Kick-off memo: mini quadcopter toy with stowage controller

Our client, a consumer toy brand, wants a coin-sized quadcopter as a cheap impulse buy for children from eight up. We make it under contract, 300,000 sets a year. Aircraft that small get lost or crushed in a school bag, so its two-stick controller must also be its case. The aircraft travels in it with propellers fitted, protected but in full view, because that view sells the set.

**Aircraft**
- Body no more than 35 x 35 mm in plan without propellers, and no more than 10 g.
- Hovers, climbs and flips indoors; 4.5 minutes of flight per charge.
- Charges within 30 minutes from the client's existing USB lead: two-pin plug, 0.8 mm pitch, 0.25 A, ending at 4.2 V.
- A broken propeller is changed with bare fingers.

**Controller**
- Fits a jacket pocket: no more than 120 x 80 x 48 mm closed, sticks included. The whole set weighs no more than 110 g with cells.
- Proportional control from two thumbs, with fine correction of drift in every direction.
- A child sees at a glance whether it is on.
- Radio control at 2.4 GHz over 15 m indoors.
- Runs on shop-bought IEC LR03 cells, 10.5 mm across and 44.5 mm long at most.
- A stick takes 30 N sideways at the thumb. Any cover over the aircraft takes 5 N at its edge when forced past fully open.

**Safety:** IEC 62115 applies. The controller's cells stay out of reach without a tool, and opening their compartment leaves no small fastener loose.

**Making:** we are a plastics moulder with an electronics assembly line. Our machines mould one material at a time, and final assembly is by hand at benches with simple nests. Cost decides most arguments on this job. Spend only where flying, safety or the view of the aircraft needs it.

The designer's answer:

Coordinates start under the middle of the aircraft's well in the controller, which lies on its back: x to the right, y toward the cover's hinge, z up.

## What 10 grams and one pocket allow

**1. Four rotors on a 32 mm diagonal.** The axes stand 22.6 mm apart. Propellers of 21 mm leave 1.6 mm between discs, and the body measures about 31 x 31 mm over its clips. I estimate 8.4 g, so each rotor hovers at 2.1 gf.

**2. Direct drive by 4 x 12 mm coreless motors.**

| | Torque | Speed |
|---|---|---|
| Hover, estimate | 0.05 mN m | 42,000 rpm |
| Full throttle, estimate | 0.09 mN m | 55,000 rpm |
| Motor, rated | 0.07 mN m | 60,000 rpm |
| Motor, stalled | 0.25 mN m | 0 |

- The motor's straight line at 3.7 V meets the propeller's demand near 54,000 rpm. That gives about 3.4 gf a rotor, or 4 x 3.4 / 8.4 = 1.6 times the weight. The current cap in point 3 brings it to 1.4.
- Even under that cap the torque reaches about 0.076 mN m, above the rating, so full throttle is for bursts.
- A 6 mm can of equal length weighs some (6/4)² = 2.25 times as much: 6.8 g for four. With a 2.3 g cell that leaves 0.9 g for everything else.
- The motor's own bushes carry the propeller; there is no gear.

**3. An 80 mAh lithium pouch.** 80 mAh x 3.7 V / 3.7 W = 4.8 minutes. That spends the whole charge in a steady hover; what climbs, flips and the high current take from it is still to be worked out. Its 25C rating gives 2 A, just what full throttle would draw without a cap. A lithium cell in a toy needs room below its limit, so the flight program caps the motors' current at 1.6 A, a fifth lower. It reckons the current from its own throttle settings and the cell's voltage. The power goes with the thrust to the power 1.5, and the cut-off transistor takes 0.1 V. That leaves 3.4 x (1.6/2 x 3.6/3.7)^(2/3) = 2.9 gf a rotor, or 1.4 times the weight. After 3 s above 1.3 A the program must also hold the motors to 1.3 A for 10 s, which isn't in the model yet. Their torque is then 0.09 x (1.3/2)^(2/3) = 0.068 mN m, by estimate a bare 3 % under the rating, and the thrust still 1.2 times the weight. Whether the cell and the motors stay cool enough at these settings is to be measured. At 0.25 A the charge takes 80/250 h = 19 minutes plus the taper.

**4. The circuit board is the airframe.** One 0.8 mm FR-4 cross locates the motors in its arm tips. An ABS canopy lies on top and a PP cradle with legs and cell cage below. Four clips on the cradle close over the canopy's pods. A separate moulded frame would add a piece and its mass, and screws would add four more fasteners. PP suits clips that must flex and slit seats that grip the cans 0.1 mm under size.

## A case that is also a controller

**5. The aircraft stands in a round well between the sticks, above the cells.** The stack is:
- cell bay, outer roof at z 12.9
- well floor at 14.4
- propeller hubs at 36.4
- cover top at 40.2

One cell in each wing would let the well sink, but it needs two doors and two captive screws. It would gain no pocket room either, since the thumb caps already reach 42 mm.

**6. The blades are turned in by hand before stowing.** The discs sweep to 16 + 10.5 = 26.5 mm from the middle, while the cover's inner radius is 22 mm. A cover in which they turn freely needs at least 4.5 mm more radius. The sticks would have to move out with it, and the well's rim and both shells would grow. I accept the extra step for the child. Four open rings on the floor take the legs, and ramps turn in an aircraft that arrives up to 14° askew.

**7. A clear PC cover with its catch moulded in.**
- A tongue with a 0.8 mm barb overlaps a bar in the rim by 0.6 mm; a thumb presses it inward. A separate latch and spring would be two more pieces.
- Bending strain is an estimated 1.5 %, to be tested.
- The cover turns on a 1.5 x 14 mm grooved steel pin and stops at 110°, where a strut stands on the shell.
- 5 N x 44.5 mm = 222 N mm. On a 3.5 mm lever that is 63 N, or about 10 MPa on the strut's end. PC and ABS both stand that at the contact.

## Thumbs, trim and power

**8. Bought two-axis stick modules.** Their potentiometers give the proportional control; plain contact switches can't. The throttle's axis has a friction pad in place of its centring spring. Each lever carries an ABS dome that closes its window, and a cemented thumb cap.

The 30 N case is worst at the lever's flats, 6.6 mm above the pivot, with the stick on its 28° stop:
- 30 x cos 28° x (17.9 - 6.6) = 299 N mm
- 299 / 4.9 mm³ = 61 MPa across the flats, close to the yield of POM at about 65 MPa

The notch where the flats begin isn't in that sum and takes the peak past yield. The module needs a metal lever in place of the POM one.

**9. Two rocking trim pads over eight tactile switches.** Eight separate buttons would mean eight mouldings to place. A middle post stops each pad after 0.15 mm when it is pressed flat, short of the switches' 0.25 mm.

**10. A slider and a lamp show the power state.** The slider's plate closes its window and its fork drives a slide switch. A 3 mm LED sits beside it.

**11. One U-shaped main board** runs round the well and carries both sticks, all the switches, the lamp and the radio. A board under the well would collide with the cells.

**12. A battery door with two tabs and one captive screw.** The screw's 1.4 mm shank slides in a 1.6 mm hole that its 2 mm thread doesn't pass.

## Wires and aerials

- Motor leads run up a slot in each leg to pads under the arm.
- The cell's leads are long enough to solder with the cell folded out beside the board.
- The aircraft's slide switch drives a cut-off transistor in the cell's plus, ahead of motors and electronics. If the switch cut only the electronics' supply, one failed motor transistor could start a rotor under a child's fingers with the aircraft off. The slide switch is too small to carry the motors' current itself. The transistor adds 0.01 g on top of the flight board, and the 0.05 W that it takes in the hover lies within the 3.7 W. Should it fail closed, the aircraft's lights stay on and show it.
- The supply wires let the shells lie side by side and are pressed into a slit rib, off the seam.
- The aircraft's aerial stands on a tab between two arms. The controller's is a wire with its far end tucked through the board.

## How each family is made

- **Shells, door, domes, caps, pads, slider, canopy:** moulded ABS. At this volume moulds pay, and draft and even walls set the shapes. Two slides core the pin's seat in the front shell.
- **Cover:** PC from a polished mould with three slides, for the two ears and for the grip and barb. Moulding one material at a time rules out soft grips moulded on, so ribs on the catch and dimples in the thumb caps give the hold.
- **Cradle:** PP. **Propellers:** PA6, in two hands.
- **Battery contacts:** stamped 0.3 mm DC01 steel, nickel plated. **Cell springs:** coiled spring steel, nickel plated.
- **Boards:** etched and routed FR-4. **Foam pads:** die-cut.
- **Bought:** motors, pouch cell, processor, cut-off transistor, stick modules, switches, socket, lamp, hinge pin, screws and AAA cells.

## Order of assembly

1. Populate both boards. Press the domes on the stick levers.
2. Lay the canopy on its back and add the flight board and motors. Solder the motor leads while nothing is live.
3. Solder the padded cell last and fold it in. Press on the cradle, then the propellers.
4. Set the aircraft in the bare front shell, add the cover and press in the hinge pin. The sticks would block the pin's path later.
5. Turn the shell over. Drop in the trim pads and slider, then lower the main board on two dowels and drive four screws.
6. Fit contacts and wires to the rear shell, close it and drive four screws.
7. Fit cells, door and door screw, then cement the thumb caps.

In service the user changes propellers and AAA cells. The flight cell is soldered in and is not a user's part.

## Check against the brief

| Target | Verdict |
|---|---|
| Controller 120 x 80 x 48 mm | Met: 106 x 70 x 42 mm |
| Set 110 g | Met by estimate: 91 g |
| Aircraft 35 x 35 mm, 10 g | Met: 31 x 31 mm; 8.4 g by estimate |
| Hover, climb, flip | To be tested; thrust about 1.4 times weight under the current cap |
| 4.5 minutes of flight | To be tested; 4.8 calculated |
| Charge in 30 minutes from the client's lead | To be tested; 19 plus taper |
| Propeller changed by fingers | To be tested; only the last 1.2 mm of the shaft is gripped |
| Protected, in view, propellers on | View and propellers met, with the blades turned in; crushing in a bag to be tested |
| Proportional control and drift correction | Met by two-axis sticks and two four-way pads |
| Power state visible | Met by slider and lamp |
| 15 m radio range | To be tested |
| LR03 cells | Met at the largest size: two of 10.5 mm lie in a 22.6 mm bay, and 44.5 mm of length leaves the spring 4.0 mm |
| 30 N on a stick | To be tested with a metal lever; the POM one has almost no margin even without its notch |
| 5 N on the open cover | To be tested; about 10 MPa at the stop, ears and knuckle not worked out, which must be done before release |
| IEC 62115 | Tool access and captive screw provided; the hazard of a failed motor transistor is open (see below); the standard as a whole is to be tested |
| 300,000 a year | Moulded and stamped pieces suit it; line rate to be tested |
| Low cost | Not costed; moulds, bought parts and bench time are to be priced before the design is frozen |

The weak spots are the stick lever, a cell with only a fifth of its current to spare in a burst, and motors above their rated torque there. With the aircraft switched on, one failed motor transistor can still run its rotor until the switch is slid off. This hazard stays open: the processor must be able to open the cut-off transistor too, with a latch that keeps it open when the processor thereby loses its own supply, and the circuit doesn't provide for that yet. The cut-off is to be tested with a motor transistor bridged.

design.py (build123d, millimetres) builds the pieces and their assembly, and ends with product, the parts list, where each made piece names the folder of its shop programs. Its other words: bodies: what moves as one, the first standing still; joins: how the copies of a body hold; joints: a tree, each at 0 in the pose drawn; after: joints that move first; holds_by: the pair that keeps a setting, or hand, or load; loose: taken away before the rest moves; stops: copies that meet at the end of a range; followers: pushed along until they touch; cables: drawn only; order: each copy with the way it comes from, and how far; show: about six seconds of the product at work; limbs: a latch, tab or flap that bends as part of its piece; yearly: how many are made in a year; spec: the ratings, loads, sizes and flows of such a product; turn: leaves its place by turning; drives: what moves each axis; balances: it walks, flies, swims or balances. Part 1 of 3:

FILE: design.py
"""Coin-sized quadcopter, stowed under the clear lid of its two-stick controller."""
from functools import cache
from math import copysign, cos, radians, sin, sqrt, tan

from build123d import *


SIDES = (-1, 1)
UP = (Align.CENTER, Align.CENTER, Align.MIN)
DOWN = (Align.CENTER, Align.CENTER, Align.MAX)

# Controller case: it lies on its back, the origin is under the middle of the well
PARTING = 14  # seam between the shells
SHOULDER = 24  # where the side wall turns into the bevel
FACE = 28
BEVEL, BEVEL_BLEND = 4.6, 1.5
SIDE_LEAN = 0.2  # draft of the side walls
WALL = 1.5
HALF_CASE = [(23.7, -24.9, 18), (53.9, -37.7, 13.8), (52.6, 0, 200), (47.3, 38.2, 12.5), (26.2, 38.2, 12), (9.5, 29.4, 10)]  # x, y, corner radius
CASE = HALF_CASE + [(-x, y, r) for x, y, r in reversed(HALF_CASE)]
BROW_Y, BROW_R, BROW_TOP, BROW_BEVEL = 8.6, 31, 24.6, 2.1  # the low arch between the shoulders
RECESS_X, RECESS_Y, RECESS_R, RECESS_DEPTH, RECESS_SLOPE = 29.6, -8.8, 5.5, 1.5, 1.9  # sunk field round the well
RECESS_FLOOR = FACE - RECESS_DEPTH
CEILING = FACE - WALL
GROOVE_Y, GROOVE_W, GROOVE_DEPTH = 4.4, 1.4, 0.55
LIP_W, LIP_H, LIP_PLAY = 0.9, 1.2, 0.1  # locating lip
REAR_WALL, REAR_BEVEL, REAR_SHOULDER = 2 * LIP_W + LIP_PLAY, 5.2, 6

# Well and hinge knuckle
WELL_R, WELL_FLOOR_R, WELL_WALL = 22, 21.2, 1.25
WELL_FLOOR, RIM = 14.4, 30
RIM_R = WELL_R + WELL_WALL
SEAT_BORE, SEAT_WALL, SEAT_H, SEAT_ARC = 2.75, 1, 2.6, 236  # open rings that take the aircraft's legs
RAMP_W, RAMP_FOOT, RAMP_TOP, RAMP_MOUTH, RAMP_LAND = 2, 2.75, 4.9, 4.6, 0.4  # a ramp at each end of a ring turns an aircraft that comes in up to 14 degrees askew
BLOCK_X, BLOCK_Y = 7, 18.3  # block under the knuckle
HINGE_Y, HINGE_Z = 20.8, 33.6
KNUCKLE_X, KNUCKLE_R, KNUCKLE_TOP, KNUCKLE_WALL = 4.85, 1.8, 35.8, 1.25
AXLE_D, AXLE_L, AXLE_PLAY, AXLE_SEAT, AXLE_DRAFT = 1.5, 14, 0.2, 1.42, 0.55  # ISO 8742 grooved pin, pressed cold into the knuckle; the lid's ears turn on its ends
CHIMNEY_X, CHIMNEY_Y, CHIMNEY_TOP, CHIMNEY_WALL = 3.3, -18.9, 28.2, 1  # slot under the catch bar; its wall stops the tongue
BAR_Y, BAR_Z = -21.3, 28.8  # inner face and underside of the catch bar

# Lid
LID_R, LID_WALL, LID_EDGE, LID_TOP, LID_CORNER = 23.3, 1.2, 37.4, 40.2, 2.6
LID_FOOT = RIM
EAR_X, EAR_T, EAR_R = KNUCKLE_X + 0.25, 1.9, 2
NOTCH_Y, EAR_FOOT, CROSSBAR_FOOT, CROSSBAR_T = HINGE_Y - EAR_R - 0.1, HINGE_Z - EAR_R, 36.5, 1.15
STRUT_X, STRUT_ROOT = 3.1, 38.4  # the crown runs on over the knuckle as a strut, which stands on the stop behind it when the lid is open
STRUT_TIP = [(23.1, CROSSBAR_FOOT), (23.05, 37.7)]
TONGUE_X, TONGUE_FOOT_X, TONGUE_Y, TONGUE_T, TONGUE_TIP, TONGUE_ROOT = 5.1, 2.7, -21.1, 1.05, 27.1, 36.8
TONGUE_GAP, SLIT_END = 1.1, -18.4  # the slits run on into the crown's edge, which bends with the tongue
BARB, BARB_X, BARB_PLAY = 0.8, 2, 0.25
GRIP_RIBS, GRIP_PITCH, GRIP_RISE, GRIP_T, LEDGE_T, LEDGE_GAP = 4, 0.85, 0.3, 1.05, 1.1, 0.5
LID_OPEN, LATCH_BEND = 110, 6.5

# Main board and screws
BOARD_T, BOARD_TOP, BOARD_INSET, BOARD_FOOT = 1.6, 15.5, 2.5, -17.5
BOARD_Z = BOARD_TOP - BOARD_T
BOARD_WELL_R, BOARD_GAP_X, BOARD_GAP_Y = 23.8, 26.2, 11
SCREW_D, SHORT_SCREW, LONG_SCREW, PILOT, SCREW_HOLE, HEAD_ROOM = 2, 8, 10, 1.6, 2.2, 4.4
BOSS_D, POST_WALL, POST_FLOOR = 4.2, 1.1, 1.4
BOARD_SCREWS = [(s * x, y) for x, y in ((30, -13), (45.8, 8)) for s in SIDES]
UPPER_SCREWS = [(s * 16.5, 25.5) for s in SIDES]  # through shell and board
LOWER_SCREWS = [(s * 41, -21.5) for s in SIDES]
LOWER_POST = 17  # the lower posts reach into the front shell
POSTS = [(x, y, BOARD_Z) for x, y in UPPER_SCREWS] + [(x, y, LOWER_POST) for x, y in LOWER_SCREWS]
DOWELS, DOWEL_D, DOWEL_HOLE, DOWEL_TIP = [(s * 44.5, 13) for s in SIDES], 1.95, 2.1, 9.8  # they find the board before the LED and the switch's lever enter
SUPPLY_PAD_X, WIRE_AERIAL = 28.6, (-14, 31.6)  # where the cells' wires and the aerial wire enter the board
AERIAL_EYE, AERIAL_EYE_D = (12, 32), 1.2  # the aerial's far end is tucked through the board
WIRE_D, WIRE_CLIP, WIRE_CLIP_W, WIRE_CLIP_FLOOR, WIRE_CLIP_TOP = 1, (43, -8), 5, 2.5, 6  # a slit rib keeps the supply wires off the seam
BUZZER_AT, GRILLE_AT, GRILLE_PITCH, GRILLE_W, GRILLE_L = (-48, -13.2), (-43.8, -13.2), 2.8, 1.5, 7

# Sticks
STICK_X, STICK_Y, STICK_TILT, STICK_PUSH = 33, 22, 28, 0.3
STICKS = [(s * STICK_X, STICK_Y) for s in SIDES]
MOUND_R, MOUND_Z, MOUND_WALL = 16.8, 18.15, 1.3  # the mound is part of a ball
PLINTH_R, PLINTH_FOOT_R = 13.9, 15.4
WINDOW, WINDOW_R = 18.3, 6.2
DOME_R, DOME_WALL, DOME_RIM = 12.2, 1.1, 1.9  # heights of the stick count from its pivot
NECK_R, NECK_FOOT, NECK_TOP = 2.7, 12.7, 15.2  # cap and dome are cemented at the neck's foot
CAP_R, CAP_UNDER, CAP_WIDEST, CAP_EDGE, CAP_TOP = 6.2, 17.3, 17.9, 18.6, 20
DIMPLE_D, DIMPLE_FLOOR, INNER_RING, OUTER_RING, INNER_DIMPLES = 1.35, 17, 2.35, 4.55, 5
NUB_R, NUB_RING = 0.25, 3.35
SOCKET_R, SOCKET_FOOT, SOCKET_PLAY, SOCKET_GRIP, CRUSH_R = 3.1, 7.1, 0.06, 0.1, 0.45
STUD_D, STUD_TOP, CEMENT_GAP = 3.2, 15.4, 0.05
# Two-axis stick module, 13 mm frame with a 4 mm lever
MODULE_W, MODULE_H, MODULE_PIVOT, MODULE_SHEET = 13.2, 10.6, 6.5, 0.5
POT_W, POT_T, POT_PITCH, POT_ROW = 9, 2.6, 2.5, 8.3
CLICK_W, CLICK_T, CLICK_H, CLICK_PITCH = 5, 3.4, 3.6, 3.6
LEVER_D, LEVER_FLATS, LEVER_TOP, TRUNNION_D = 4, 3, 11.7, 2.4
YOKE_L, YOKE_W, YOKE_H, YOKE_SLOT = 11.8, 7.4, 3, 4.8
PIN_W, PIN_L, PIN_HOLE, LEG_PITCH = 0.6, 3, 1, 11.4
POT_PINS = [[(POT_ROW, k * POT_PITCH) for k in (-1, 0, 1)], [(k * POT_PITCH, -POT_ROW) for k in (-1, 0, 1)]]
CLICK_PINS = [(s * CLICK_PITCH / 2, POT_ROW) for s in SIDES]
FRAME_LEGS = [(s * LEG_PITCH / 2, t * LEG_PITCH / 2) for s in SIDES for t in SIDES]
MODULE_TURNS = (90, 0)
PIVOT_Z = BOARD_TOP + MODULE_PIVOT

# Trim pads
PAD_X, PAD_Y, PAD_R, PAD_TOP, PAD_WALL, PAD_PLAY, PAD_ROCK = 40, -3.3, 6.5, 30.2, 1.2, 0.25, 2.5
PADS = [(s * PAD_X, PAD_Y) for s in SIDES]
COLLAR_R, COLLAR_TOP = 7.6, 29.2
ARROW_TIP, ARROW_BASE, ARROW_W, STRIPE_AT, STRIPE_W, MARK_DEPTH = 5.5, 3.4, 2.5, 2.7, 0.55, 0.45
WEDGE_FROM, WEDGE_TO, WEDGE_W = 0.9, 5.8, 1.9  # the wedges stop a wall short of the rim
FLANGE_R, FLANGE_T, FLANGE_TOP = 7.8, 1.2, CEILING - 0.6
KEY_AT, KEY_D, KEY_H, PAD_TWIST = 8.2, 1.6, 2.4, 1.7
TRIM_AT, TRIM_LEG_D, ROCKER_D, ROCKER_GAP = 5.7, 2.2, 2.4, 0.15
TACT_W, TACT_BODY, TACT_H, TACT_BUTTON, TACT_SPAN, TACT_ROWS, TACT_TRAVEL = 4.5, 3, 5, 2.5, 6.2, 3, 0.25
TRIMS = [(x + TRIM_AT * cos(radians(a)), y + TRIM_AT * sin(radians(a)), a) for x, y in PADS for a in (0, 90, 180, 270)]

# Power slider and lamp
PANEL_X, PANEL_FOOT, PANEL_HEAD, PANEL_TOP, PANEL_WALL = 8.9, 22.8, 33.2, 28.8, 1.3
SLIDER_Y, SLOT_W, SLOT_H, SLIDER_TRAVEL = 28.3, 7, 6.9, 3
KNOB_W, KNOB_H, KNOB_TOP, KNOB_GROOVE = 3.3, 6.2, 31.2, 0.55
PLATE_W, PLATE_H, PLATE_T, PLATE_TOP = 11, 7.4, 1.1, PANEL_TOP - PANEL_WALL - 0.3
SWITCH_L, SWITCH_W, SWITCH_H, SWITCH_LEVER, SWITCH_LEVER_H, SWITCH_PITCH = 11.6, 5.6, 6, 2.8, 4, 3
FORK_WALL, FORK_PLAY = 1.15, 0.1
SWITCH_PINS = [(k * SWITCH_PITCH, 0) for k in (-1, 0, 1)]
LAMP_Y, LAMP_D, LAMP_TOP, LAMP_COLLAR_R, LAMP_COLLAR_TOP = 35.5, 3, 27.2, 2.5, 26.8
LAMP_L, LAMP_FLANGE_D, LAMP_PITCH = 5.2, 3.8, 2.54

# Bay for two IEC LR03 (AAA) cells, 10.5 x 44.5 at most, with its contacts and door
AAA_D, AAA_L, AAA_NUB_D, AAA_NUB_H = 10.3, 44.3, 3.7, 1.2
AAA_Y, AAA_Z = 5.8, 6.65
STRIP_T, STRIP_W, STRIP_FOOT, STRIP_HEAD, BUTTON_D, BUTTON_H = 0.3, 9.6, 1.5, 11.9, 3, 0.5
SPRING_D, SPRING_WIRE, SPRING_COILS, SPRING_FREE, SPRING_FITTED = 5.5, 0.5, 3, 7.2, 4.2  # 4.6 N as drawn, 2.7 N on the shortest cell
BAY_X, BAY_Y, BAY_ROOF, BAY_WALL, BAY_ROOF_T = (AAA_L + SPRING_FITTED + BUTTON_H) / 2 + STRIP_T, 11.3, 12, 1.2, 0.9
TAG_W, TAG_L, TAG_HOLE, TAG_PLAY, TAG_BEND = 3.4, 5.2, 1.8, 0.15, 15
TAG_EYE, TAG_ROOT = STRIP_HEAD + TAG_L - TAG_W / 2, BAY_ROOF + BAY_ROOF_T + 0.1
CHEEK_GAP, CHEEK_T, CHEEK_W, SADDLE_X, RIB_T = 0.45, 0.9, 2, 12, 1  # the cheeks keep a reversed cell off the plus contact
DOOR_X, DOOR_FOOT, DOOR_HEAD, DOOR_T, DOOR_PLAY = 27, -19, 16.5, 1.2, 0.2
DOOR_SCREW_Y, DOOR_CUP, DOOR_BOSS_D, DOOR_BOSS_TOP = -15.6, 1.8, 4.8, 12.8
SHANK_D, SHANK_L, DOOR_HOLE, THREAD_ROOM = 1.4, 5.6, 1.6, 2.5  # the door's screw is captive (IEC 62115): its thin shank slides in a hole that its thread doesn't pass
TAB_X, TAB_W, TAB_REACH, TAB_ROOM = 14, 5, 1.5, 3.6

# Aircraft: heights count from its feet, u runs out along an arm and v across it
ARM = 16  # rotor axis from the middle
ARMS = (135, 45, -45, -135)  # rotors 1 to 4
ROTORS = [(ARM * cos(radians(a)), ARM * sin(radians(a))) for a in ARMS]
BLADE_ANGLES = (38, -38, 38, -38)
WAIST, WAIST_R, ARM_ROOT, ARM_NECK, ARM_CUFF, POD_R = 7.1, 12, 9.2, 2.5, 3.2, 3.4
DECK, DECK_T = 10.8, 0.8  # the flight board
DECK_TOP = DECK + DECK_T
AERIAL_W, AERIAL_TIP, RING_SHIFT = 3.7, 13, 0.42
DECK_EDGE = 7.85  # straight edges at the switch and the socket
MOTOR_D, MOTOR_L, MOTOR_TOP, SHAFT_D, SHAFT_L, NOSE_D, NOSE_H = 4, 12, 16.8, 0.7, 5.1, 1.6, 0.4
MOTOR_FOOT = MOTOR_TOP - MOTOR_L
MOTOR_GRIP, MOTOR_PLAY, COLLAR_PLAY = 0.1, 0.15, 0.1  # the leg's slit seat gives; the canopy's collar keeps the can in it
# Canopy contours: height over the board, waist, the arm's half width at four places, the arm's reach
CONTOUR_PLACES = (0.2, 0.42, 0.74, 0.94)
CANOPY_ROWS = [(0, 7.46, 3.6, 2.62, 2.9, 2.1, 15.6), (1, 7.32, 3.45, 2.5, 2.72, 2, 15.55), (1.8, 6.85, 3.05, 2.22, 2.3, 1.7, 15.5),
               (2.3, 5.8, 2.5, 1.95, 1.85, 1.3, 15.3), (2.9, 5.3, 2.2, 1.55, 1.15, 0.7, 14.4), (3.6, 4.75, 2.2, 1.45, 0.85, 0.42, 10.4),
               (4.1, 3.9, 2.1, 1.6, 0.9, 0.42, 6.3), (4.45, 2.5, 1.55, 1.32, 0.85, 0.42, 2.9), (4.6, 0.8, 0.51, 0.45, 0.31, 0.15, 0.8)]
CANOPY_ROOM_ROWS = [(-0.3, 6.58, 2.72, 1.74, 2, 1.5, 15.5), (0.8, 6.42, 2.55, 1.6, 1.8, 1.35, 15.4), (1.3, 5.9, 2.25, 1.4, 1.45, 1.05, 15.3),
                    (1.7, 4.9, 1.8, 1.12, 0.95, 0.65, 15), (2.1, 4.5, 1.7, 0.95, 0.5, 0.3, 13.2), (2.7, 4.15, 1.85, 1.15, 0.6, 0.3, 9.4),
                    (3.2, 3.5, 1.85, 1.4, 0.8, 0.38, 5.8), (3.55, 2.3, 1.42, 1.22, 0.78, 0.39, 2.7), (3.68, 0.8, 0.51, 0.45, 0.31, 0.15, 0.8)]
BOLSTER_U, BOLSTER_V, BOLSTER_WAIST, BOLSTER_R, BOLSTER_H, BOLSTER_EDGE = 10.1, 3, 6.6, 7.5, 2.5, 1.3  # the low shoulders between the arms
POD_LEDGE, POD_BODY_R, POD_TOP, POD_MOUTH = 1, 3.05, 6.2, 0.95  # the collars have a full wall round the motors
VENT_R, VENT_FOOT, VENT_ARC = 1.95, 4.4, 76
# Cradle
SKIN, TRAY_FOOT, TRAY_LEAN = 0.75, 8.45, 0.3
LEG_R, LEG_FOOT_R, LEG_FLOOR, TOE_T, TOE_TIP_R = 2.85, 2.65, 3, 0.8, 0.8
CLIP_R, CLIP_ROOT, CLIP_TOP, CLIP_W, HOOK_W, HOOK_R = POD_R + 0.08, 7.3, 13.9, 5, 2.6, POD_BODY_R + 0.01
HOOK_PLAY = 0.2  # the foam pad takes it up
HOOK_Z = DECK_TOP + POD_LEDGE + HOOK_PLAY
LEAD_SLOT, PEEP_W, PEEP_TOP = 1.5, 1.2, 5.6
POUCH_W, POUCH_L, POUCH_T, POUCH_FOOT, POUCH_PLAY, POUCH_TAPE, POUCH_STEP, POUCH_SHOULDER_R = 13.5, 14.5, 7.5, 1, 0.1, 3, 2.5, 1.5  # 220 Wh a litre
POUCH_TOP, CAGE_LEAN = POUCH_FOOT + POUCH_T, 0.1
CAGE_SLOT_W, CAGE_SLOT_AT, CAGE_SLOT_TOP = 2.2, 2.6, 4.2
CHIP_W, CHIP_T, FOAM_W, FOAM_T, FOAM_AT = 4, 0.55, 8, 2.5, (0.6, 1)  # the pad is squeezed by 30 % between cell and processor, and stays off the gyro
GUARD_W, GUARD_L, GUARD_T, GUARD_X = 3, 12, 1.2, -5.5  # a thinner pad, squeezed by 25 %, keeps the switch's case and the transistors off the foil
MICRO_X, MICRO_L, MICRO_W, MICRO_T, MICRO_LEVER, MICRO_REACH, MICRO_TRAVEL = -6, 6.7, 2.6, 1.4, 1.3, 1.5, 1.5
MICRO_PEGS, PEG_D, PEG_HOLE = [(MICRO_X, s * 1.5) for s in SIDES], 0.75, 0.9
FET_L, FET_W, FET_T, FET_SPAN, FET_PITCH, FET_FOOT = 2.9, 1.3, 1, 2.4, 0.95, 0.4  # SOT-23 on top of the flight board; it cuts motors and electronics off the cell
JACK_W, JACK_L, JACK_T, JACK_PITCH, JACK_MOUTH = 3.8, 2.7, 1.75, 0.8, 7.5  # two-pin JST SUR socket, side entry
JACK_X, PLUG_ROOM_W, PLUG_ROOM_FOOT = JACK_MOUTH - JACK_L / 2, 8, 6.5  # the cage is cut down round the plug, so that two nails pinch it
MOTOR_PAD_U, MOTOR_PAD_V, CELL_PAD_X, CELL_PAD_Y = 12.1, 1.2, 5.2, 3.9
# Propeller: radius, chord ahead of and behind the blade's axis, thickness; the blades are thick enough to fill
BLADE_ROWS = [(0.8, 0.75, 0.75, 0.7), (2.2, 1.05, 1.1, 0.66), (3.8, 1.5, 1.6, 0.62), (5.6, 1.8, 2, 0.58), (7.4, 1.75, 1.95, 0.54), (9, 1.45, 1.65, 0.5), (10, 1.05, 1.15, 0.46), (10.5, 0.55, 0.6, 0.4)]
ROOT_SLOPE, TIP_SLOPE, BLADE_LAND = 0.55, 0.25, 0.26
PROP_R = BLADE_ROWS[-1][0]
HUB_R, HUB_UNDER, HUB_OVER, PROP_Z = 1.25, 1.8, 1.8, 20.2
PROP_GRIP, PROP_LAND, PROP_RELIEF = 0.02, 1.3, 0.05  # only the top of the bore grips, so that fingers can change a propeller
CLIMB = 70


def outline(corners, inset=0, plane=Plane.XY):
    """A polygon of anticlockwise corners (x, y, radius), drawn inset inside itself."""
    corners = [(*c, 0)[:3] for c in corners]
    points, radii = [], []
    for before, (x, y, r), after in zip(corners[-1:] + corners, corners, corners[1:] + corners[:1]):
        a, b = (Vector(x, y) - Vector(before[:2])).normalized(), (Vector(after[:2]) - Vector(x, y)).normalized()
        points.append(Vector(x, y) + Vector(-a.Y - b.Y, a.X + b.X) * (inset / (1 + a.dot(b))))
        radii.append(r and max(r - inset * copysign(1, a.cross(b).Z), 0.2))
    with BuildSketch(plane) as sketch:
        if any(radii):
            with BuildLine():
                FilletPolyline(*points, radius=radii, close=True)
            make_face()
        else:
            Polygon(*points, align=None)
    return sketch.sketch


def rect(x0, x1, y0, y1, r=0):
    x0, x1 = sorted((x0, x1))
    y0, y1 = sorted((y0, y1))
    return [(x0, y0, r), (x1, y0, r), (x1, y1, r), (x0, y1, r)]


def drafted(corners, *levels):
    """A body of one outline through levels (inset, height)."""
    with BuildPart() as body:
        loft([outline(corners, inset, Plane.XY.offset(z)) for inset, z in levels], ruled=True)
    return body.part


def turned(*corners, arc=360):
    """A body of revolution about z from corners (radius, height, corner radius); a sector lies evenly about +x."""
    with BuildPart() as body:
        revolve(outline(corners, plane=Plane.XZ.rotated((0, 0, -arc / 2 if arc < 360 else 22.5))), Axis.Z, arc)
    return body.part


def peg(d0, z0, d1, z1):
    """A drafted round post or hole."""
    return turned((0, z0), (d0 / 2, z0), (d1 / 2, z1), (0, z1))


def ball_cap(radius, centre, foot):
    """What stands above the height foot of a ball on the z axis."""
    with BuildPart() as cap:
        with BuildSketch(Plane.XZ.rotated((0, 0, 22.5))):
            with BuildLine():
                rim = (sqrt(radius ** 2 - (foot - centre) ** 2), foot)
                Polyline((0, centre + radius), (0, foot), rim)
                RadiusArc(rim, (0, centre + radius), -radius)
            make_face()
        revolve()
    return cap.part


def crowned(foot_r, foot, edge_r, edge, top, corner):
    """A drum with a domed top and a rounded edge."""
    with BuildPart() as drum:
        with BuildSketch(Plane.XZ.rotated((0, 0, 22.5))) as half:
            with BuildLine():
                Polyline((0, top), (0, foot), (foot_r, foot), (edge_r, edge))
                TangentArc((0, top), (edge_r, edge), tangent=(1, 0))
            make_face()
            fillet(half.vertices().sort_by_distance((edge_r, edge))[0], corner)
        revolve()
    return drum.part


# ---------------------------------------------------------------- controller shells

def blended(body, *heights):
    """The body with its level edges at these heights rounded."""
    with BuildPart() as soft:
        add(body)
        fillet(soft.edges().filter_by(lambda edge: any(abs((edge @ 0.3).Z - z) < 0.001 for z in heights)), BEVEL_BLEND)
    return soft.part


def groove():
    """The styling groove across both wings of the face; it runs down into the sunk field, and out down the side walls."""
    with BuildPart() as cut:
        for s in SIDES:
            add(drafted(rect(s * (RECESS_X - RECESS_SLOPE), s * 60, GROOVE_Y - GROOVE_W / 2, GROOVE_Y + GROOVE_W / 2), (0.2, PARTING + 2), (0, FACE + 1)))
        with BuildPart(mode=Mode.SUBTRACT):
            add(drafted(CASE, (-0.1, PARTING + 1), (SIDE_LEAN + GROOVE_DEPTH, SHOULDER - 0.2), (BEVEL + 0.2, FACE - GROOVE_DEPTH)))
            add(drafted(rect(-RECESS_X, RECESS_X, RECESS_Y, 50), (RECESS_SLOPE - GROOVE_DEPTH, RECESS_FLOOR), (-GROOVE_DEPTH, FACE)), mode=Mode.SUBTRACT)
    return cut.part


def seat():
    """An open ring for one leg, with its two ramps; x runs out along the arm."""
    foot, top, back = WELL_FLOOR - 1, WELL_FLOOR + RAMP_TOP, RAMP_MOUTH + RAMP_LAND
    with BuildPart() as ring:
        add(outline_prism([(SEAT_BORE + 0.2, foot), (back + 0.08, foot), (back, top), (RAMP_MOUTH, top), (SEAT_BORE + 0.25, WELL_FLOOR + RAMP_FOOT)], 2 * RAMP_W))
        add(drafted(rect(0.7 - RAMP_W, 0.7, 0, 2 * back), (-0.06, foot), (0, top)), mode=Mode.INTERSECT)
        mirror(about=Plane.XZ)
        add(turned((SEAT_BORE - 0.05, foot), (SEAT_BORE + SEAT_WALL + 0.1, foot), (SEAT_BORE + SEAT_WALL, WELL_FLOOR + SEAT_H),
                   (SEAT_BORE + 0.35, WELL_FLOOR + SEAT_H), (SEAT_BORE, WELL_FLOOR + SEAT_H - 0.5), arc=SEAT_ARC))
    return ring.part


def well_hollow():
    """The room of the well, less what stands in it."""
    with BuildPart() as hollow:
        add(turned((0, WELL_FLOOR), (WELL_FLOOR_R, WELL_FLOOR, 0.8), (WELL_R, RIM), (WELL_R, RIM + 1), (0, RIM + 1)))
        add(drafted(rect(-BLOCK_X, BLOCK_X, BLOCK_Y, 25, 1), (-0.3, WELL_FLOOR - 1), (0, FACE)), mode=Mode.SUBTRACT)
        add(drafted(rect(-CHIMNEY_X - CHIMNEY_WALL, CHIMNEY_X + CHIMNEY_WALL, -25, CHIMNEY_Y + CHIMNEY_WALL, 0.8), (-0.22, WELL_FLOOR - 1), (0, CHIMNEY_TOP)), mode=Mode.SUBTRACT)
        add(outline_prism([(-25, BAR_Z), (BAR_Y, BAR_Z), (BAR_Y, BAR_Z + 0.5), (-WELL_R - 0.2, RIM + 0.1), (-25, RIM + 0.1)], 2 * BLOCK_X), mode=Mode.SUBTRACT)  # catch bar with its lead-in
        with PolarLocations(ARM, 4, 45):
            add(seat(), mode=Mode.SUBTRACT)
    return hollow.part


def outline_prism(corners, width, x=0):
    """A side outline (y, z) drawn out along x."""
    with BuildPart() as prism:
        extrude(outline(corners, plane=Plane.YZ.offset(x)), width / 2, both=True)
    return prism.part


def knuckle():
    """The round-topped knuckle between the lid's ears, and behind it the sloping stop on which the open lid's strut stands."""
    with BuildPart() as body:
        front, back = HINGE_Y - KNUCKLE_R, HINGE_Y + KNUCKLE_R
        add(outline_prism([(front - 0.1, FACE - 1), (back + 0.1, FACE - 1), (back, KNUCKLE_TOP, KNUCKLE_R - 0.05), (front, KNUCKLE_TOP, KNUCKLE_R - 0.05)], 2 * BLOCK_X))
        add(drafted(rect(-KNUCKLE_X, KNUCKLE_X, 15, 27), (-0.12, FACE - 1), (0.03, KNUCKLE_TOP + 1)), mode=Mode.INTERSECT)
        hinge = Vector(HINGE_Y, HINGE_Z)
        inner, outer = (hinge + (Vector(corner) - hinge).rotate(Axis.Z, -LID_OPEN) for corner in STRUT_TIP)
        inner, outer = inner + (inner - outer) * 0.3, outer + (outer - inner) * 0.05
        add(outline_prism([(inner.X, PANEL_TOP - 0.3), (outer.X + 0.03, PANEL_TOP - 0.3), (outer.X, outer.Y), (inner.X, inner.Y)], 2 * STRUT_X + 0.5))
    return body.part


def along_hinge(side, *steps):
    """A round core on the lid's axis, out to one side through steps (distance from the middle, diameter)."""
    with BuildPart() as core:
        with Locations(Plane((0, HINGE_Y, HINGE_Z), x_dir=(0, 0, 1), z_dir=(side, 0, 0))):
            add(turned((0, steps[0][0]), *[(d / 2, x) for x, d in steps], (0, steps[-1][0])))
    return core.part


def knuckle_core(side):
    """One half of the pin's seat, with its lead-in."""
    mouth = AXLE_SEAT + 2 * KNUCKLE_X * tan(radians(AXLE_DRAFT))
    return along_hinge(side, (0, AXLE_SEAT), (KNUCKLE_X - 0.3, mouth), (KNUCKLE_X + 0.1, mouth + 0.5))


@cache
def front_skin():
    """The outside of the front shell, solid."""
    with BuildPart() as skin:
        add(blended(drafted(CASE, (0, PARTING), (SIDE_LEAN, SHOULDER), (BEVEL, FACE)), SHOULDER, FACE))
        add(groove(), mode=Mode.SUBTRACT)
        add(drafted(rect(-RECESS_X, RECESS_X, RECESS_Y, 50, RECESS_R), (RECESS_SLOPE, RECESS_FLOOR), (-RECESS_SLOPE, FACE + RECESS_DEPTH)), mode=Mode.SUBTRACT)
        with Locations((0, BROW_Y)):
            add(turned((0, PARTING), (BROW_R, PARTING), (BROW_R - SIDE_LEAN, BROW_TOP - BROW_BEVEL, BEVEL_BLEND), (BROW_R - SIDE_LEAN - BROW_BEVEL, BROW_TOP, BEVEL_BLEND), (0, BROW_TOP)))
        with Locations(*STICKS):
            add(turned((0, SHOULDER - 1), (PLINTH_FOOT_R + 0.1, SHOULDER - 1), (PLINTH_FOOT_R, RECESS_FLOOR - 0.2), (PLINTH_R, FACE + 0.1), (0, FACE + 0.1)))
            add(ball_cap(MOUND_R, MOUND_Z, FACE - 0.1))
        with Locations(*PADS):
            add(turned((0, FACE - 1), (COLLAR_R + 0.1, FACE - 1), (COLLAR_R, COLLAR_TOP, 0.4), (0, COLLAR_TOP)))
        add(drafted(rect(-PANEL_X, PANEL_X, PANEL_FOOT, PANEL_HEAD, 1.2), (-0.15, SHOULDER - 1), (0, PANEL_TOP - 0.25), (0.25, PANEL_TOP)))
        with Locations((0, LAMP_Y)):
            add(turned((0, SHOULDER - 1), (LAMP_COLLAR_R + 0.1, SHOULDER - 1), (LAMP_COLLAR_R, LAMP_COLLAR_TOP, 0.4), (0, LAMP_COLLAR_TOP)))
        add(peg(2 * RIM_R + 0.3, SHOULDER - 1, 2 * RIM_R, RIM))
        add(peg(2 * RIM_R, PARTING - 1, 2 * RIM_R, PARTING))
        add(well_hollow(), mode=Mode.SUBTRACT)
        add(knuckle())
    return skin.part


def well_back():
    """The well as it stands inside the shell, cored behind the block and the catch."""
    with BuildPart() as back:
        add(turned((0, WELL_FLOOR - WELL_WALL), (WELL_FLOOR_R + WELL_WALL - 0.05, WELL_FLOOR - WELL_WALL, 2), (RIM_R, RIM), (0, RIM)))
        add(drafted(rect(WELL_WALL - BLOCK_X, BLOCK_X - WELL_WALL, BLOCK_Y + WELL_WALL, 26), (-0.3, WELL_FLOOR - 2), (0, RECESS_FLOOR - WALL)), mode=Mode.SUBTRACT)
        add(drafted(rect(-CHIMNEY_X, CHIMNEY_X, -26, CHIMNEY_Y), (-0.18, WELL_FLOOR - 2), (0, CHIMNEY_TOP - 3)), mode=Mode.SUBTRACT)
    return back.part


def catch_slot():
    """The slot that leaves the catch bar standing free."""
    with BuildPart() as slot:
        add(drafted(rect(-CHIMNEY_X, CHIMNEY_X, -26, CHIMNEY_Y), (0.01, SHOULDER - 1.5), (0.09, BAR_Z)))
        add(peg(2 * WELL_R + 0.5, SHOULDER - 2, 2 * WELL_R + 0.2, RIM), mode=Mode.INTERSECT)
    return slot.part


@cache
def front_room():
    """The inside of the front shell, less its well, bosses and keys."""
    with BuildPart() as room:
        add(blended(drafted(CASE, (WALL, PARTING - 1.2), (WALL + SIDE_LEAN, SHOULDER - 0.6), (BEVEL + 0.6, CEILING)), SHOULDER - 0.6))
        add(drafted(rect(-RECESS_X - 0.5, RECESS_X + 0.5, RECESS_Y - 0.5, 50, RECESS_R + 0.5), (RECESS_SLOPE, RECESS_FLOOR - WALL), (-RECESS_SLOPE, CEILING + RECESS_DEPTH)), mode=Mode.SUBTRACT)
        with Locations((0, BROW_Y)):
            add(turned((0, PARTING - 1), (BROW_R - WALL, PARTING - 1), (BROW_R - WALL - SIDE_LEAN, BROW_TOP - BROW_BEVEL - 0.6), (BROW_R - BROW_BEVEL - 0.8, BROW_TOP - WALL), (0, BROW_TOP - WALL)))
        add(drafted(CASE, (LIP_W, PARTING - 1), (LIP_W + 0.04, PARTING + LIP_H + LIP_PLAY)))  # rebate for the rear shell's lip
        with Locations((0, BROW_Y)):
            add(peg(2 * (BROW_R - LIP_W), PARTING - 1, 2 * (BROW_R - LIP_W - 0.04), PARTING + LIP_H + LIP_PLAY))
        with Locations(*STICKS):
            add(ball_cap(MOUND_R - MOUND_WALL, MOUND_Z, SHOULDER - 0.2))
        add(drafted(rect(PANEL_WALL - PANEL_X, PANEL_X - PANEL_WALL, SLIDER_Y - PLATE_H / 2 - 0.2, SLIDER_Y + PLATE_H / 2 + 0.2), (-0.1, SHOULDER - 2), (0, PANEL_TOP - PANEL_WALL)))
        with Locations(*PADS):
            add(peg(2 * FLANGE_R + 0.9, SHOULDER - 1, 2 * FLANGE_R + 0.7, CEILING))
        add(well_back(), mode=Mode.SUBTRACT)
        add(catch_slot())
        core = KNUCKLE_R - KNUCKLE_WALL
        add(drafted(rect(-KNUCKLE_X, KNUCKLE_X, BLOCK_Y + WELL_WALL + 0.05, HINGE_Y + core + 0.15), (0, SHOULDER), (0.03, CEILING)))  # block and knuckle are cored from below
        add(drafted(rect(KNUCKLE_WALL - KNUCKLE_X, KNUCKLE_X - KNUCKLE_WALL, HINGE_Y - core, HINGE_Y + core), (-0.07, CEILING - 0.5), (0, HINGE_Z - AXLE_D / 2 - WALL)))
        with Locations(*BOARD_SCREWS, *UPPER_SCREWS):
            add(peg(BOSS_D - 0.2, BOARD_TOP, BOSS_D + 0.1, FACE), mode=Mode.SUBTRACT)
        with Locations(*LOWER_SCREWS):
            add(peg(BOSS_D - 0.2, LOWER_POST, BOSS_D + 0.1, FACE), mode=Mode.SUBTRACT)
        with Locations(*PADS):
            with PolarLocations(KEY_AT, 2, 45):
                add(peg(KEY_D - 0.1, CEILING - KEY_H, KEY_D, FACE), mode=Mode.SUBTRACT)
        for places, mouth, floor in ((BOARD_SCREWS, BOARD_TOP, CEILING), (UPPER_SCREWS, BOARD_TOP, SHOULDER + 0.5), (LOWER_SCREWS, LOWER_POST, CEILING)):
            with Locations(*places):
                add(pilot(mouth, floor + 0.1))
    return room.part


def dowel():
    """A pointed peg that hangs from the ceiling and locates the main board."""
    r = DOWEL_D / 2
    return turned((0, DOWEL_TIP), (r / 2, DOWEL_TIP), (r - 0.04, DOWEL_TIP + 1), (r, BOARD_Z), (r + 0.13, CEILING + 0.3), (0, CEILING + 0.3))


def pilot(mouth, floor):
    """A cored hole for a tapping screw, with its lead-in."""
    way = copysign(0.3, floor - mouth)
    return turned((0, mouth - way), (PILOT / 2 + 0.3, mouth - way), (PILOT / 2 + 0.3, mouth), (PILOT / 2 + 0.03, mouth + way), (PILOT / 2 + 0.03 - 0.01 * abs(floor - mouth), floor), (0, floor))


@cache
def make_front_shell():
    with BuildPart() as shell:
        add(front_skin())
        add(front_room(), mode=Mode.SUBTRACT)
        with Locations(*STICKS):
            add(drafted(rect(-WINDOW / 2, WINDOW / 2, -WINDOW / 2, WINDOW / 2, WINDOW_R), (0.03, FACE), (-0.1, FACE + 8)), mode=Mode.SUBTRACT)
        with Locations(*PADS):
            add(peg(2 * (PAD_R + PAD_PLAY), CEILING - 0.1, 2 * (PAD_R + PAD_PLAY) + 0.1, COLLAR_TOP + 0.1), mode=Mode.SUBTRACT)
        add(drafted(rect(-SLOT_W / 2, SLOT_W / 2, SLIDER_Y - SLOT_H / 2, SLIDER_Y + SLOT_H / 2), (0, PANEL_TOP - PANEL_WALL - 0.1), (-0.05, PANEL_TOP + 0.1)), mode=Mode.SUBTRACT)
        with Locations((0, LAMP_Y)):
            add(peg(LAMP_D + 0.2, BROW_TOP - WALL - 0.3, LAMP_D + 0.35, LAMP_COLLAR_TOP + 0.1), mode=Mode.SUBTRACT)
        with Locations(*DOWELS):
            add(dowel())
        for s in SIDES:
            add(knuckle_core(s), mode=Mode.SUBTRACT)
    return shell.part


def case_body(levels, rounded=()):
    """The case's outline with the brow, through levels (inset, height), with round edges at the heights in rounded."""
    with BuildPart() as body:
        add(blended(drafted(CASE, *levels), *rounded) if rounded else drafted(CASE, *levels))
        with Locations((0, BROW_Y)):
            add(turned((0, levels[0][1]), *[(BROW_R - inset, z, BEVEL_BLEND * (z in rounded)) for inset, z in levels], (0, levels[-1][1])))
    return body.part


@cache
def rear_hollows():
    """Cell bay, door seat, screw wells and sound slots, all open to the back."""
    with BuildPart() as hollows:
        add(drafted(rect(-BAY_X, BAY_X, -BAY_Y, BAY_Y), (-0.12, 0), (0, BAY_ROOF)))
        for s in SIDES:
            near, far = s * (BAY_X - CHEEK_GAP), s * (BAY_X - CHEEK_GAP - CHEEK_T)
            for y0, y1 in [(-BAY_Y - 1, CHEEK_W - BAY_Y), (BAY_Y - CHEEK_W, BAY_Y + 1)] + [(-CHEEK_W, CHEEK_W)] * (s > 0):  # cheeks that hold the contacts
                add(drafted(rect(near, far, y0, y1), (0.06, STRIP_FOOT + 0.5), (-0.04, BAY_ROOF + 1)), mode=Mode.SUBTRACT)
            add(saddle(s * SADDLE_X), mode=Mode.SUBTRACT)
        add(drafted(rect(BAY_X - CHEEK_GAP - 0.3, BAY_X + 1, -0.7, 0.7), (0.06, STRIP_FOOT + 0.7), (-0.04, BAY_ROOF + 1)), mode=Mode.SUBTRACT)  # parts the two end contacts
        with Locations(*[(BAY_X - 0.5, s * AAA_Y) for s in SIDES], (0.5 - BAY_X, 0)):  # slots for the contacts' tags
            add(drafted(rect(-0.5, 0.5, -TAG_W / 2 - TAG_PLAY, TAG_W / 2 + TAG_PLAY), (0, BAY_ROOF), (0.02, BAY_ROOF + BAY_ROOF_T)))
        add(drafted(rect(-DOOR_X - DOOR_PLAY, DOOR_X + DOOR_PLAY, DOOR_FOOT - DOOR_PLAY, DOOR_HEAD + DOOR_PLAY, 2), (-0.05, -1), (0, DOOR_T)))
        with Locations((0, DOOR_SCREW_Y)):
            add(peg(HEAD_ROOM + 2 * POST_WALL + 0.2, 0, HEAD_ROOM + 2 * POST_WALL, DOOR_CUP + DOOR_T))
            add(peg(THREAD_ROOM + 0.3, DOOR_CUP + DOOR_T, THREAD_ROOM, DOOR_CUP + SHANK_L))  # the undone screw's thread lies here
            add(pilot(DOOR_CUP + SHANK_L, DOOR_BOSS_TOP))
        for x, y, top in POSTS:
            with Locations((x, y)):
                add(peg(HEAD_ROOM + 0.4, -1, HEAD_ROOM, top - POST_FLOOR))
                add(peg(SCREW_HOLE + 0.05, top - POST_FLOOR, SCREW_HOLE, top))
        with Locations(GRILLE_AT):  # under the buzzer
            with GridLocations(GRILLE_PITCH, 0, 3, 1):
                add(drafted(rect(-GRILLE_W / 2, GRILLE_W / 2, -GRILLE_L / 2, GRILLE_L / 2, 0.5), (-0.06, -1), (0, 2 * WALL)))
    return hollows.part


def saddle(x):
    """A rib across the bay, scalloped for both cells."""
    with BuildPart() as rib:
        add(drafted(rect(x - RIB_T / 2, x + RIB_T / 2, -BAY_Y - 1, BAY_Y + 1), (0.05, AAA_Z + 1.5), (-0.05, BAY_ROOF + 1)))
        with Locations(*[Location((x, s * AAA_Y, AAA_Z - 0.05), (0, 90, 0)) for s in SIDES]):
            Cylinder(AAA_D / 2 + 0.15, 3 * RIB_T, mode=Mode.SUBTRACT)
    return rib.part


def post(top):
    return peg(HEAD_ROOM + 2 * POST_WALL + 0.4, WALL / 2, HEAD_ROOM + 2 * POST_WALL, top)


def wire_clip():
    """A rib with a flared slit, into which both supply wires are pressed."""
    with BuildPart() as rib:
        add(drafted(rect(-WIRE_CLIP_W / 2, WIRE_CLIP_W / 2, -RIB_T / 2, RIB_T / 2), (-0.1, WALL / 2), (-0.03, WIRE_CLIP_TOP)))
        add(drafted(rect(-WIRE_D / 2, WIRE_D / 2, -RIB_T, RIB_T), (0, WIRE_CLIP_FLOOR), (-0.03, WIRE_CLIP_TOP - 0.6), (-0.5, WIRE_CLIP_TOP)), mode=Mode.SUBTRACT)
    return rib.part


@cache
def rear_room():
    """The inside of the rear shell, less its bay and posts."""
    with BuildPart() as room:
        add(case_body([(REAR_BEVEL + 0.8, WALL), (REAR_WALL + SIDE_LEAN, REAR_SHOULDER + 0.6), (REAR_WALL - 0.03, PARTING + LIP_H + 1)], (WALL, REAR_SHOULDER + 0.6)))
        add(drafted(rect(-DOOR_X - WALL, DOOR_X + WALL, DOOR_FOOT - WALL, DOOR_HEAD + WALL, 3), (-0.1, 0), (0, DOOR_T + WALL)), mode=Mode.SUBTRACT)
        add(drafted(rect(-BAY_X - BAY_WALL, BAY_X + BAY_WALL, -BAY_Y - BAY_WALL, BAY_Y + BAY_WALL, 1), (-0.2, 0), (0, BAY_ROOF + BAY_ROOF_T)), mode=Mode.SUBTRACT)
        with Locations((0, DOOR_SCREW_Y)):
            add(peg(HEAD_ROOM + 4 * POST_WALL + 0.3, 0, HEAD_ROOM + 4 * POST_WALL, DOOR_CUP + 2 * DOOR_T), mode=Mode.SUBTRACT)
            add(peg(DOOR_BOSS_D + 0.2, 0, DOOR_BOSS_D - 0.4, DOOR_BOSS_TOP), mode=Mode.SUBTRACT)
        add(drafted(rect(-RIB_T, RIB_T, DOOR_SCREW_Y, -BAY_Y), (-0.1, 0), (0.05, BAY_ROOF)), mode=Mode.SUBTRACT)  # ties that boss to the bay
        with Locations(WIRE_CLIP):
            add(wire_clip(), mode=Mode.SUBTRACT)
        for x, y, top in POSTS:
            with Locations((x, y)):
                add(post(top), mode=Mode.SUBTRACT)
        with Locations(*[(s * TAB_X, DOOR_HEAD) for s in SIDES]):  # windows for the door's tabs
            add(drafted(rect(-TAB_W / 2 - 0.3, TAB_W / 2 + 0.3, -TAB_ROOM, 0.1), (0.02, DOOR_T), (0, WALL)))
            add(drafted(rect(-TAB_W / 2 - 0.3, TAB_W / 2 + 0.3, -TAB_ROOM, TAB_REACH + 1), (0, WALL), (-0.04, DOOR_T + 2 * WALL)))
    return room.part


@cache
def make_rear_shell():
    with BuildPart() as shell:
        add(case_body([(REAR_BEVEL, 0), (SIDE_LEAN, REAR_SHOULDER), (0, PARTING)], (0, REAR_SHOULDER)))
        add(case_body([(LIP_W + LIP_PLAY, PARTING), (LIP_W + LIP_PLAY + 0.02, PARTING + LIP_H - 0.3), (LIP_W + LIP_PLAY + 0.25, PARTING + LIP_H)]))  # locating lip
        with Locations(*LOWER_SCREWS):
            add(post(LOWER_POST))
        add(rear_room(), mode=Mode.SUBTRACT)
        add(rear_hollows(), mode=Mode.SUBTRACT)
    return shell.part


@cache
def make_battery_door():
    with BuildPart() as door:
        add(drafted(rect(-DOOR_X, DOOR_X, DOOR_FOOT, DOOR_HEAD, 1.8), (0, 0), (0.05, DOOR_T)))
        hook = [(DOOR_HEAD - 1.25, DOOR_T - 0.2), (DOOR_HEAD - 0.1, DOOR_T - 0.2), (DOOR_HEAD - 0.1, WALL + 0.1), (DOOR_HEAD + TAB_REACH - 0.5, WALL + 0.1), (DOOR_HEAD + TAB_REACH, WALL + 0.3),
                (DOOR_HEAD + TAB_REACH, WALL + 0.1 + DOOR_T), (DOOR_HEAD - 1.2, WALL + 0.1 + DOOR_T, 0.6)]
        for s in SIDES:
            add(outline_prism(hook, TAB_W, s * TAB_X))
        with Locations((0, DOOR_SCREW_Y)):
            add(peg(HEAD_ROOM + 2 * POST_WALL - 0.3, DOOR_T - 0.2, HEAD_ROOM + 2 * POST_WALL - 0.6, DOOR_CUP + DOOR_T))
            add(peg(HEAD_ROOM, 0, HEAD_ROOM - 0.2, DOOR_CUP), mode=Mode.SUBTRACT)
            add(turned((0, DOOR_CUP), (DOOR_HOLE / 2 + 0.3, DOOR_CUP), (DOOR_HOLE / 2, DOOR_CUP + 0.3), (DOOR_HOLE / 2, DOOR_CUP + DOOR_T), (0, DOOR_CUP + DOOR_T)), mode=Mode.SUBTRACT)
    return door.part


# ---------------------------------------------------------------- lid

def lid_room():
    """The inside of the lid, less the hinge box."""
    with BuildPart() as room:
        add(crowned(LID_R - LID_WALL + 0.03, LID_FOOT - 1, LID_R - LID_WALL - 0.2, LID_EDGE - LID_WALL + 0.2, LID_TOP - LID_WALL, LID_CORNER - LID_WALL))
        add(drafted(rect(-EAR_X - EAR_T, EAR_X + EAR_T, NOTCH_Y - CROSSBAR_T, 26, 0.8), (0.03, CROSSBAR_FOOT), (-0.08, LID_TOP)), mode=Mode.SUBTRACT)
        add(drafted(rect(-EAR_X - EAR_T + 0.1, EAR_X + EAR_T - 0.1, NOTCH_Y + 0.3, 26, 0.5), (0.05, EAR_FOOT), (-0.04, LID_TOP)), mode=Mode.SUBTRACT)
    return room.part


def lid_notch(*levels):
    return drafted(rect(-EAR_X, EAR_X, NOTCH_Y, 28), *levels)


def skirt_relief():
    """The skirt is cut away behind the hinge, so that it clears rim and propellers as the lid swings."""
    return outline_prism([(HINGE_Y - 0.6, LID_FOOT - 0.1), (25, LID_FOOT - 0.1), (25, LID_FOOT + 4.7)], 2 * LID_R)


def thumb_gap():
    """The opening in skirt and crown that frees the tongue."""
    with BuildPart() as gap:
        add(drafted(rect(-TONGUE_X - TONGUE_GAP, TONGUE_X + TONGUE_GAP, -32, SLIT_END, 0.5), (0, LID_FOOT - 1), (-0.15, LID_TOP + 1)))
        add(drafted(rect(-TONGUE_X, TONGUE_X, TONGUE_Y, 0), (0, TONGUE_ROOT - 1), (0.06, LID_TOP + 1)), mode=Mode.SUBTRACT)
    return gap.part

def tongue():
    """The catch, with its barb and the ribbed grip that a thumb presses inward."""
    with BuildPart() as catch:
        inner, foot = TONGUE_Y + TONGUE_T, LID_FOOT + LEDGE_GAP
        add(outline_prism([(TONGUE_Y, foot), (inner, foot), (inner + 0.06, TONGUE_ROOT + 0.4), (TONGUE_Y + 0.06, TONGUE_ROOT + 0.4), (TONGUE_Y, foot + LEDGE_T)], 2 * TONGUE_X))
        add(outline_prism([(TONGUE_Y, TONGUE_TIP), (inner - 0.04, TONGUE_TIP), (inner, foot), (TONGUE_Y, foot)], 2 * TONGUE_FOOT_X))
        add(outline_prism([(TONGUE_Y, TONGUE_TIP), (TONGUE_Y, BAR_Z - BARB_PLAY), (TONGUE_Y - BARB, BAR_Z - BARB_PLAY - 0.02), (TONGUE_Y - BARB, BAR_Z - BARB_PLAY - 0.3)], 2 * BARB_X))
        ribs = [(LID_R + rise, foot + (k + f) * GRIP_PITCH) for k in range(GRIP_RIBS) for rise, f in ((0, 0), (GRIP_RISE, 0.5))]
        top = foot + GRIP_RIBS * GRIP_PITCH
        with BuildPart():
            add(turned((0, foot), *ribs, (LID_R, top), (0, top)))
            with BuildPart(mode=Mode.SUBTRACT):  # cored behind the ribs
                add(peg(2 * (LID_R - GRIP_T), foot + LEDGE_T, 2 * (LID_R - GRIP_T + 0.04), top))
                add(drafted(rect(GRIP_T - TONGUE_X, TONGUE_X - GRIP_T, -25, 0), (0.04, foot), (0, top)), mode=Mode.INTERSECT)
            add(drafted(rect(-TONGUE_X, TONGUE_X, -25, TONGUE_Y + 0.2), (0, RIM), (0, TONGUE_ROOT)), mode=Mode.INTERSECT)
    return catch.part


def strut():
    """The clear tab over the knuckle: the lid's opening stop, loaded along its length."""
    with BuildPart() as body:
        root = NOTCH_Y - 0.5
        add(outline_prism([(root, CROSSBAR_FOOT), STRUT_TIP[0], (*STRUT_TIP[1], 0.2), (root, STRUT_ROOT + 0.1)], 4 * STRUT_X))
        add(drafted(rect(-STRUT_X, STRUT_X, 15, 27), (0, CROSSBAR_FOOT), (0.08, LID_TOP)), mode=Mode.INTERSECT)
    return body.part


def ear_back(side):
    """Fills an ear out to a full wall behind the pin."""
    with BuildPart() as body:
        back = HINGE_Y + EAR_R
        add(outline_prism([(HINGE_Y, EAR_FOOT), (back, EAR_FOOT), (back - 0.1, LID_EDGE - 0.3, EAR_R), (HINGE_Y - 0.4, LID_EDGE - 0.3)], 4 * BLOCK_X))
        add(drafted(rect(side * KNUCKLE_X, side * (EAR_X + EAR_T), 15, 27), (0, EAR_FOOT), (0.1, LID_TOP)), mode=Mode.INTERSECT)
        add(lid_room(), mode=Mode.SUBTRACT)
    return body.part


def ear_core(side):
    """The bearing for the pin in one ear; it runs on out through the skirt."""
    bore, reach = AXLE_D + AXLE_PLAY, 2 * LID_R
    return along_hinge(side, (KNUCKLE_X, bore), (reach, bore + 2 * (reach - KNUCKLE_X) * tan(radians(AXLE_DRAFT))))


@cache
def make_lid():
    with BuildPart() as lid:
        add(crowned(LID_R, LID_FOOT, LID_R - 0.2, LID_EDGE + 0.2, LID_TOP, LID_CORNER))
        add(lid_room(), mode=Mode.SUBTRACT)
        for s in SIDES:
            add(ear_back(s))
        add(lid_notch((-0.12, LID_FOOT - 1), (0, HINGE_Z), (-0.12, LID_TOP + 1)), mode=Mode.SUBTRACT)
        add(skirt_relief(), mode=Mode.SUBTRACT)
        add(strut())
        for s in SIDES:
            add(ear_core(s), mode=Mode.SUBTRACT)
        add(thumb_gap(), mode=Mode.SUBTRACT)
        add(tongue())
    return lid.part


@cache
def make_hinge_pin():
    with BuildPart() as pin:
        Cylinder(AXLE_D / 2, AXLE_L)
        chamfer(pin.edges().filter_by(GeomType.CIRCLE), 0.2)
    return pin.part


# ---------------------------------------------------------------- controls

def flatted(d, flats, z0, z1):
    """The stick lever's end: round with two flats."""
    with BuildPart() as end:
        with BuildSketch(Plane.XY.offset(z0)):
            Circle(d / 2)
            Rectangle(2 * d, flats, mode=Mode.INTERSECT)
        extrude(amount=z1 - z0)
    return end.part


def dome_room():
    with BuildPart() as room:
        add(ball_cap(DOME_R - DOME_WALL, 0, DOME_RIM - 1))
        add(peg(2 * SOCKET_R - 0.1, SOCKET_FOOT, 2 * SOCKET_R + 0.1, DOME_R), mode=Mode.SUBTRACT)
        add(flatted(LEVER_D + SOCKET_PLAY, LEVER_FLATS + SOCKET_PLAY, SOCKET_FOOT, LEVER_TOP))
        across, flats = (size / 2 - SOCKET_GRIP / 2 + CRUSH_R for size in (LEVER_D, LEVER_FLATS))
        with Locations(*[(s * across, 0, SOCKET_FOOT) for s in SIDES], *[(t * LEVER_D / 5, s * flats, SOCKET_FOOT) for s in SIDES for t in SIDES]):  # crush ribs
            Cylinder(CRUSH_R, LEVER_TOP - SOCKET_FOOT, align=UP, mode=Mode.SUBTRACT)
        add(peg(LEVER_D + 0.4, SOCKET_FOOT, LEVER_FLATS - 0.2, SOCKET_FOOT + 0.5))
    return room.part


@cache
def make_stick_dome():
    with BuildPart() as dome:
        add(ball_cap(DOME_R, 0, DOME_RIM))
        add(turned((0, DOME_R - 1.2), (NECK_R + 1.2, DOME_R - 1.2), (NECK_R + 0.03, DOME_R, 1), (NECK_R, NECK_FOOT), (0, NECK_FOOT)))
        add(turned((0, NECK_FOOT), (STUD_D / 2, NECK_FOOT), (STUD_D / 2, STUD_TOP - 0.3), (STUD_D / 2 - 0.3, STUD_TOP), (0, STUD_TOP)))  # stud for the cap
        add(dome_room(), mode=Mode.SUBTRACT)
    return dome.part


def cap_bore():
    return peg(STUD_D + 2 * CEMENT_GAP, NECK_FOOT, STUD_D + CEMENT_GAP, STUD_TOP + 0.3)


def cap_skin():
    with BuildPart() as skin:
        add(turned((0, NECK_FOOT), (NECK_R, NECK_FOOT), (NECK_R + 0.05, NECK_TOP, 1.5), (CAP_R - 0.02, CAP_UNDER, 0.5), (CAP_R, CAP_WIDEST), (0, CAP_WIDEST)))
        add(crowned(CAP_R, CAP_WIDEST, CAP_R - 0.05, CAP_EDGE, CAP_TOP, 0.5))
    return skin.part


@cache
def make_thumb_cap():
    with BuildPart() as cap:
        add(cap_skin())
        crown = (CAP_R ** 2 + (CAP_TOP - CAP_EDGE) ** 2) / (2 * (CAP_TOP - CAP_EDGE))
        for ring, count, start in ((NUB_RING, 2 * INNER_DIMPLES, 0), (INNER_RING - 0.6, INNER_DIMPLES, -90)):  # grip nubs between the dimples
            with Locations((0, 0, CAP_TOP - crown + sqrt(crown ** 2 - ring ** 2) - 0.6 * NUB_R)):
                with PolarLocations(ring, count, start):
                    Sphere(NUB_R, rotation=(90, 0, -90))
        add(cap_bore(), mode=Mode.SUBTRACT)
        dimple = peg(DIMPLE_D - 0.1, DIMPLE_FLOOR, DIMPLE_D, CAP_TOP + 0.1)
        add(dimple, mode=Mode.SUBTRACT)
        with PolarLocations(INNER_RING, INNER_DIMPLES, 90):
            add(dimple, mode=Mode.SUBTRACT)
        with PolarLocations(OUTER_RING, 2 * INNER_DIMPLES):
            add(peg(DIMPLE_D - 0.15, NECK_TOP, DIMPLE_D, CAP_TOP), mode=Mode.SUBTRACT)
    return cap.part


@cache
def make_trim_pad():
    with BuildPart() as pad:
        under = FLANGE_TOP - FLANGE_T
        add(turned((PAD_R - PAD_WALL + 0.05, under), (FLANGE_R, under), (FLANGE_R - 0.02, FLANGE_TOP), (PAD_R, FLANGE_TOP), (PAD_R - 0.08, PAD_TOP, 0.35), (0, PAD_TOP),
                   (0, PAD_TOP - PAD_WALL - MARK_DEPTH), (PAD_R - PAD_WALL - 0.05, PAD_TOP - PAD_WALL - MARK_DEPTH, 0.4)))
        with PolarLocations(TRIM_AT, 4):  # legs on the four switches
            add(peg(TRIM_LEG_D - 0.3, BOARD_TOP + TACT_H, TRIM_LEG_D, under + 0.5))
        with PolarLocations(TRIM_AT - 0.3, 4):
            add(peg(TRIM_LEG_D - 0.55, under + 0.3, TRIM_LEG_D - 0.4, PAD_TOP - PAD_WALL))
        add(turned((0, BOARD_TOP + ROCKER_GAP), (0.9, BOARD_TOP + ROCKER_GAP, 0.7), (ROCKER_D / 2, PAD_TOP - PAD_WALL), (0, PAD_TOP - PAD_WALL)))  # this post lets only one side go down at a time
        with Locations((0, 0, under)):
            with PolarLocations(KEY_AT, 2, 45):
                Cylinder(KEY_D / 2 + PAD_PLAY, FLANGE_T, align=UP, mode=Mode.SUBTRACT)
        with BuildSketch(Plane.XY.offset(PAD_TOP)):
            with PolarLocations(0, 4):
                Polygon((ARROW_BASE, -ARROW_W / 2), (ARROW_TIP, 0), (ARROW_BASE, ARROW_W / 2), align=None)
            with PolarLocations(STRIPE_AT, 4):
                Rectangle(STRIPE_W, ARROW_W)
            with PolarLocations(0, 4, 45):
                Polygon((WEDGE_FROM, -0.12), (WEDGE_TO, -WEDGE_W / 2), (WEDGE_TO, WEDGE_W / 2), (WEDGE_FROM, 0.12), align=None)
        extrude(amount=-MARK_DEPTH, mode=Mode.SUBTRACT)
    return pad.part


def fork_socket():
    half = (SWITCH_LEVER + FORK_PLAY) / 2
    with BuildPart() as socket:
        add(drafted(rect(-half, half, -half, half), (-0.35, BOARD_TOP + SWITCH_H), (-0.05, BOARD_TOP + SWITCH_H + 0.5), (0, PLATE_TOP - PLATE_T)))
        add(drafted(rect(-0.6, 0.6, -half + 0.1, half - 0.1), (-0.05, PLATE_TOP - PLATE_T), (0, KNOB_TOP - 1.4)))
    return socket.part
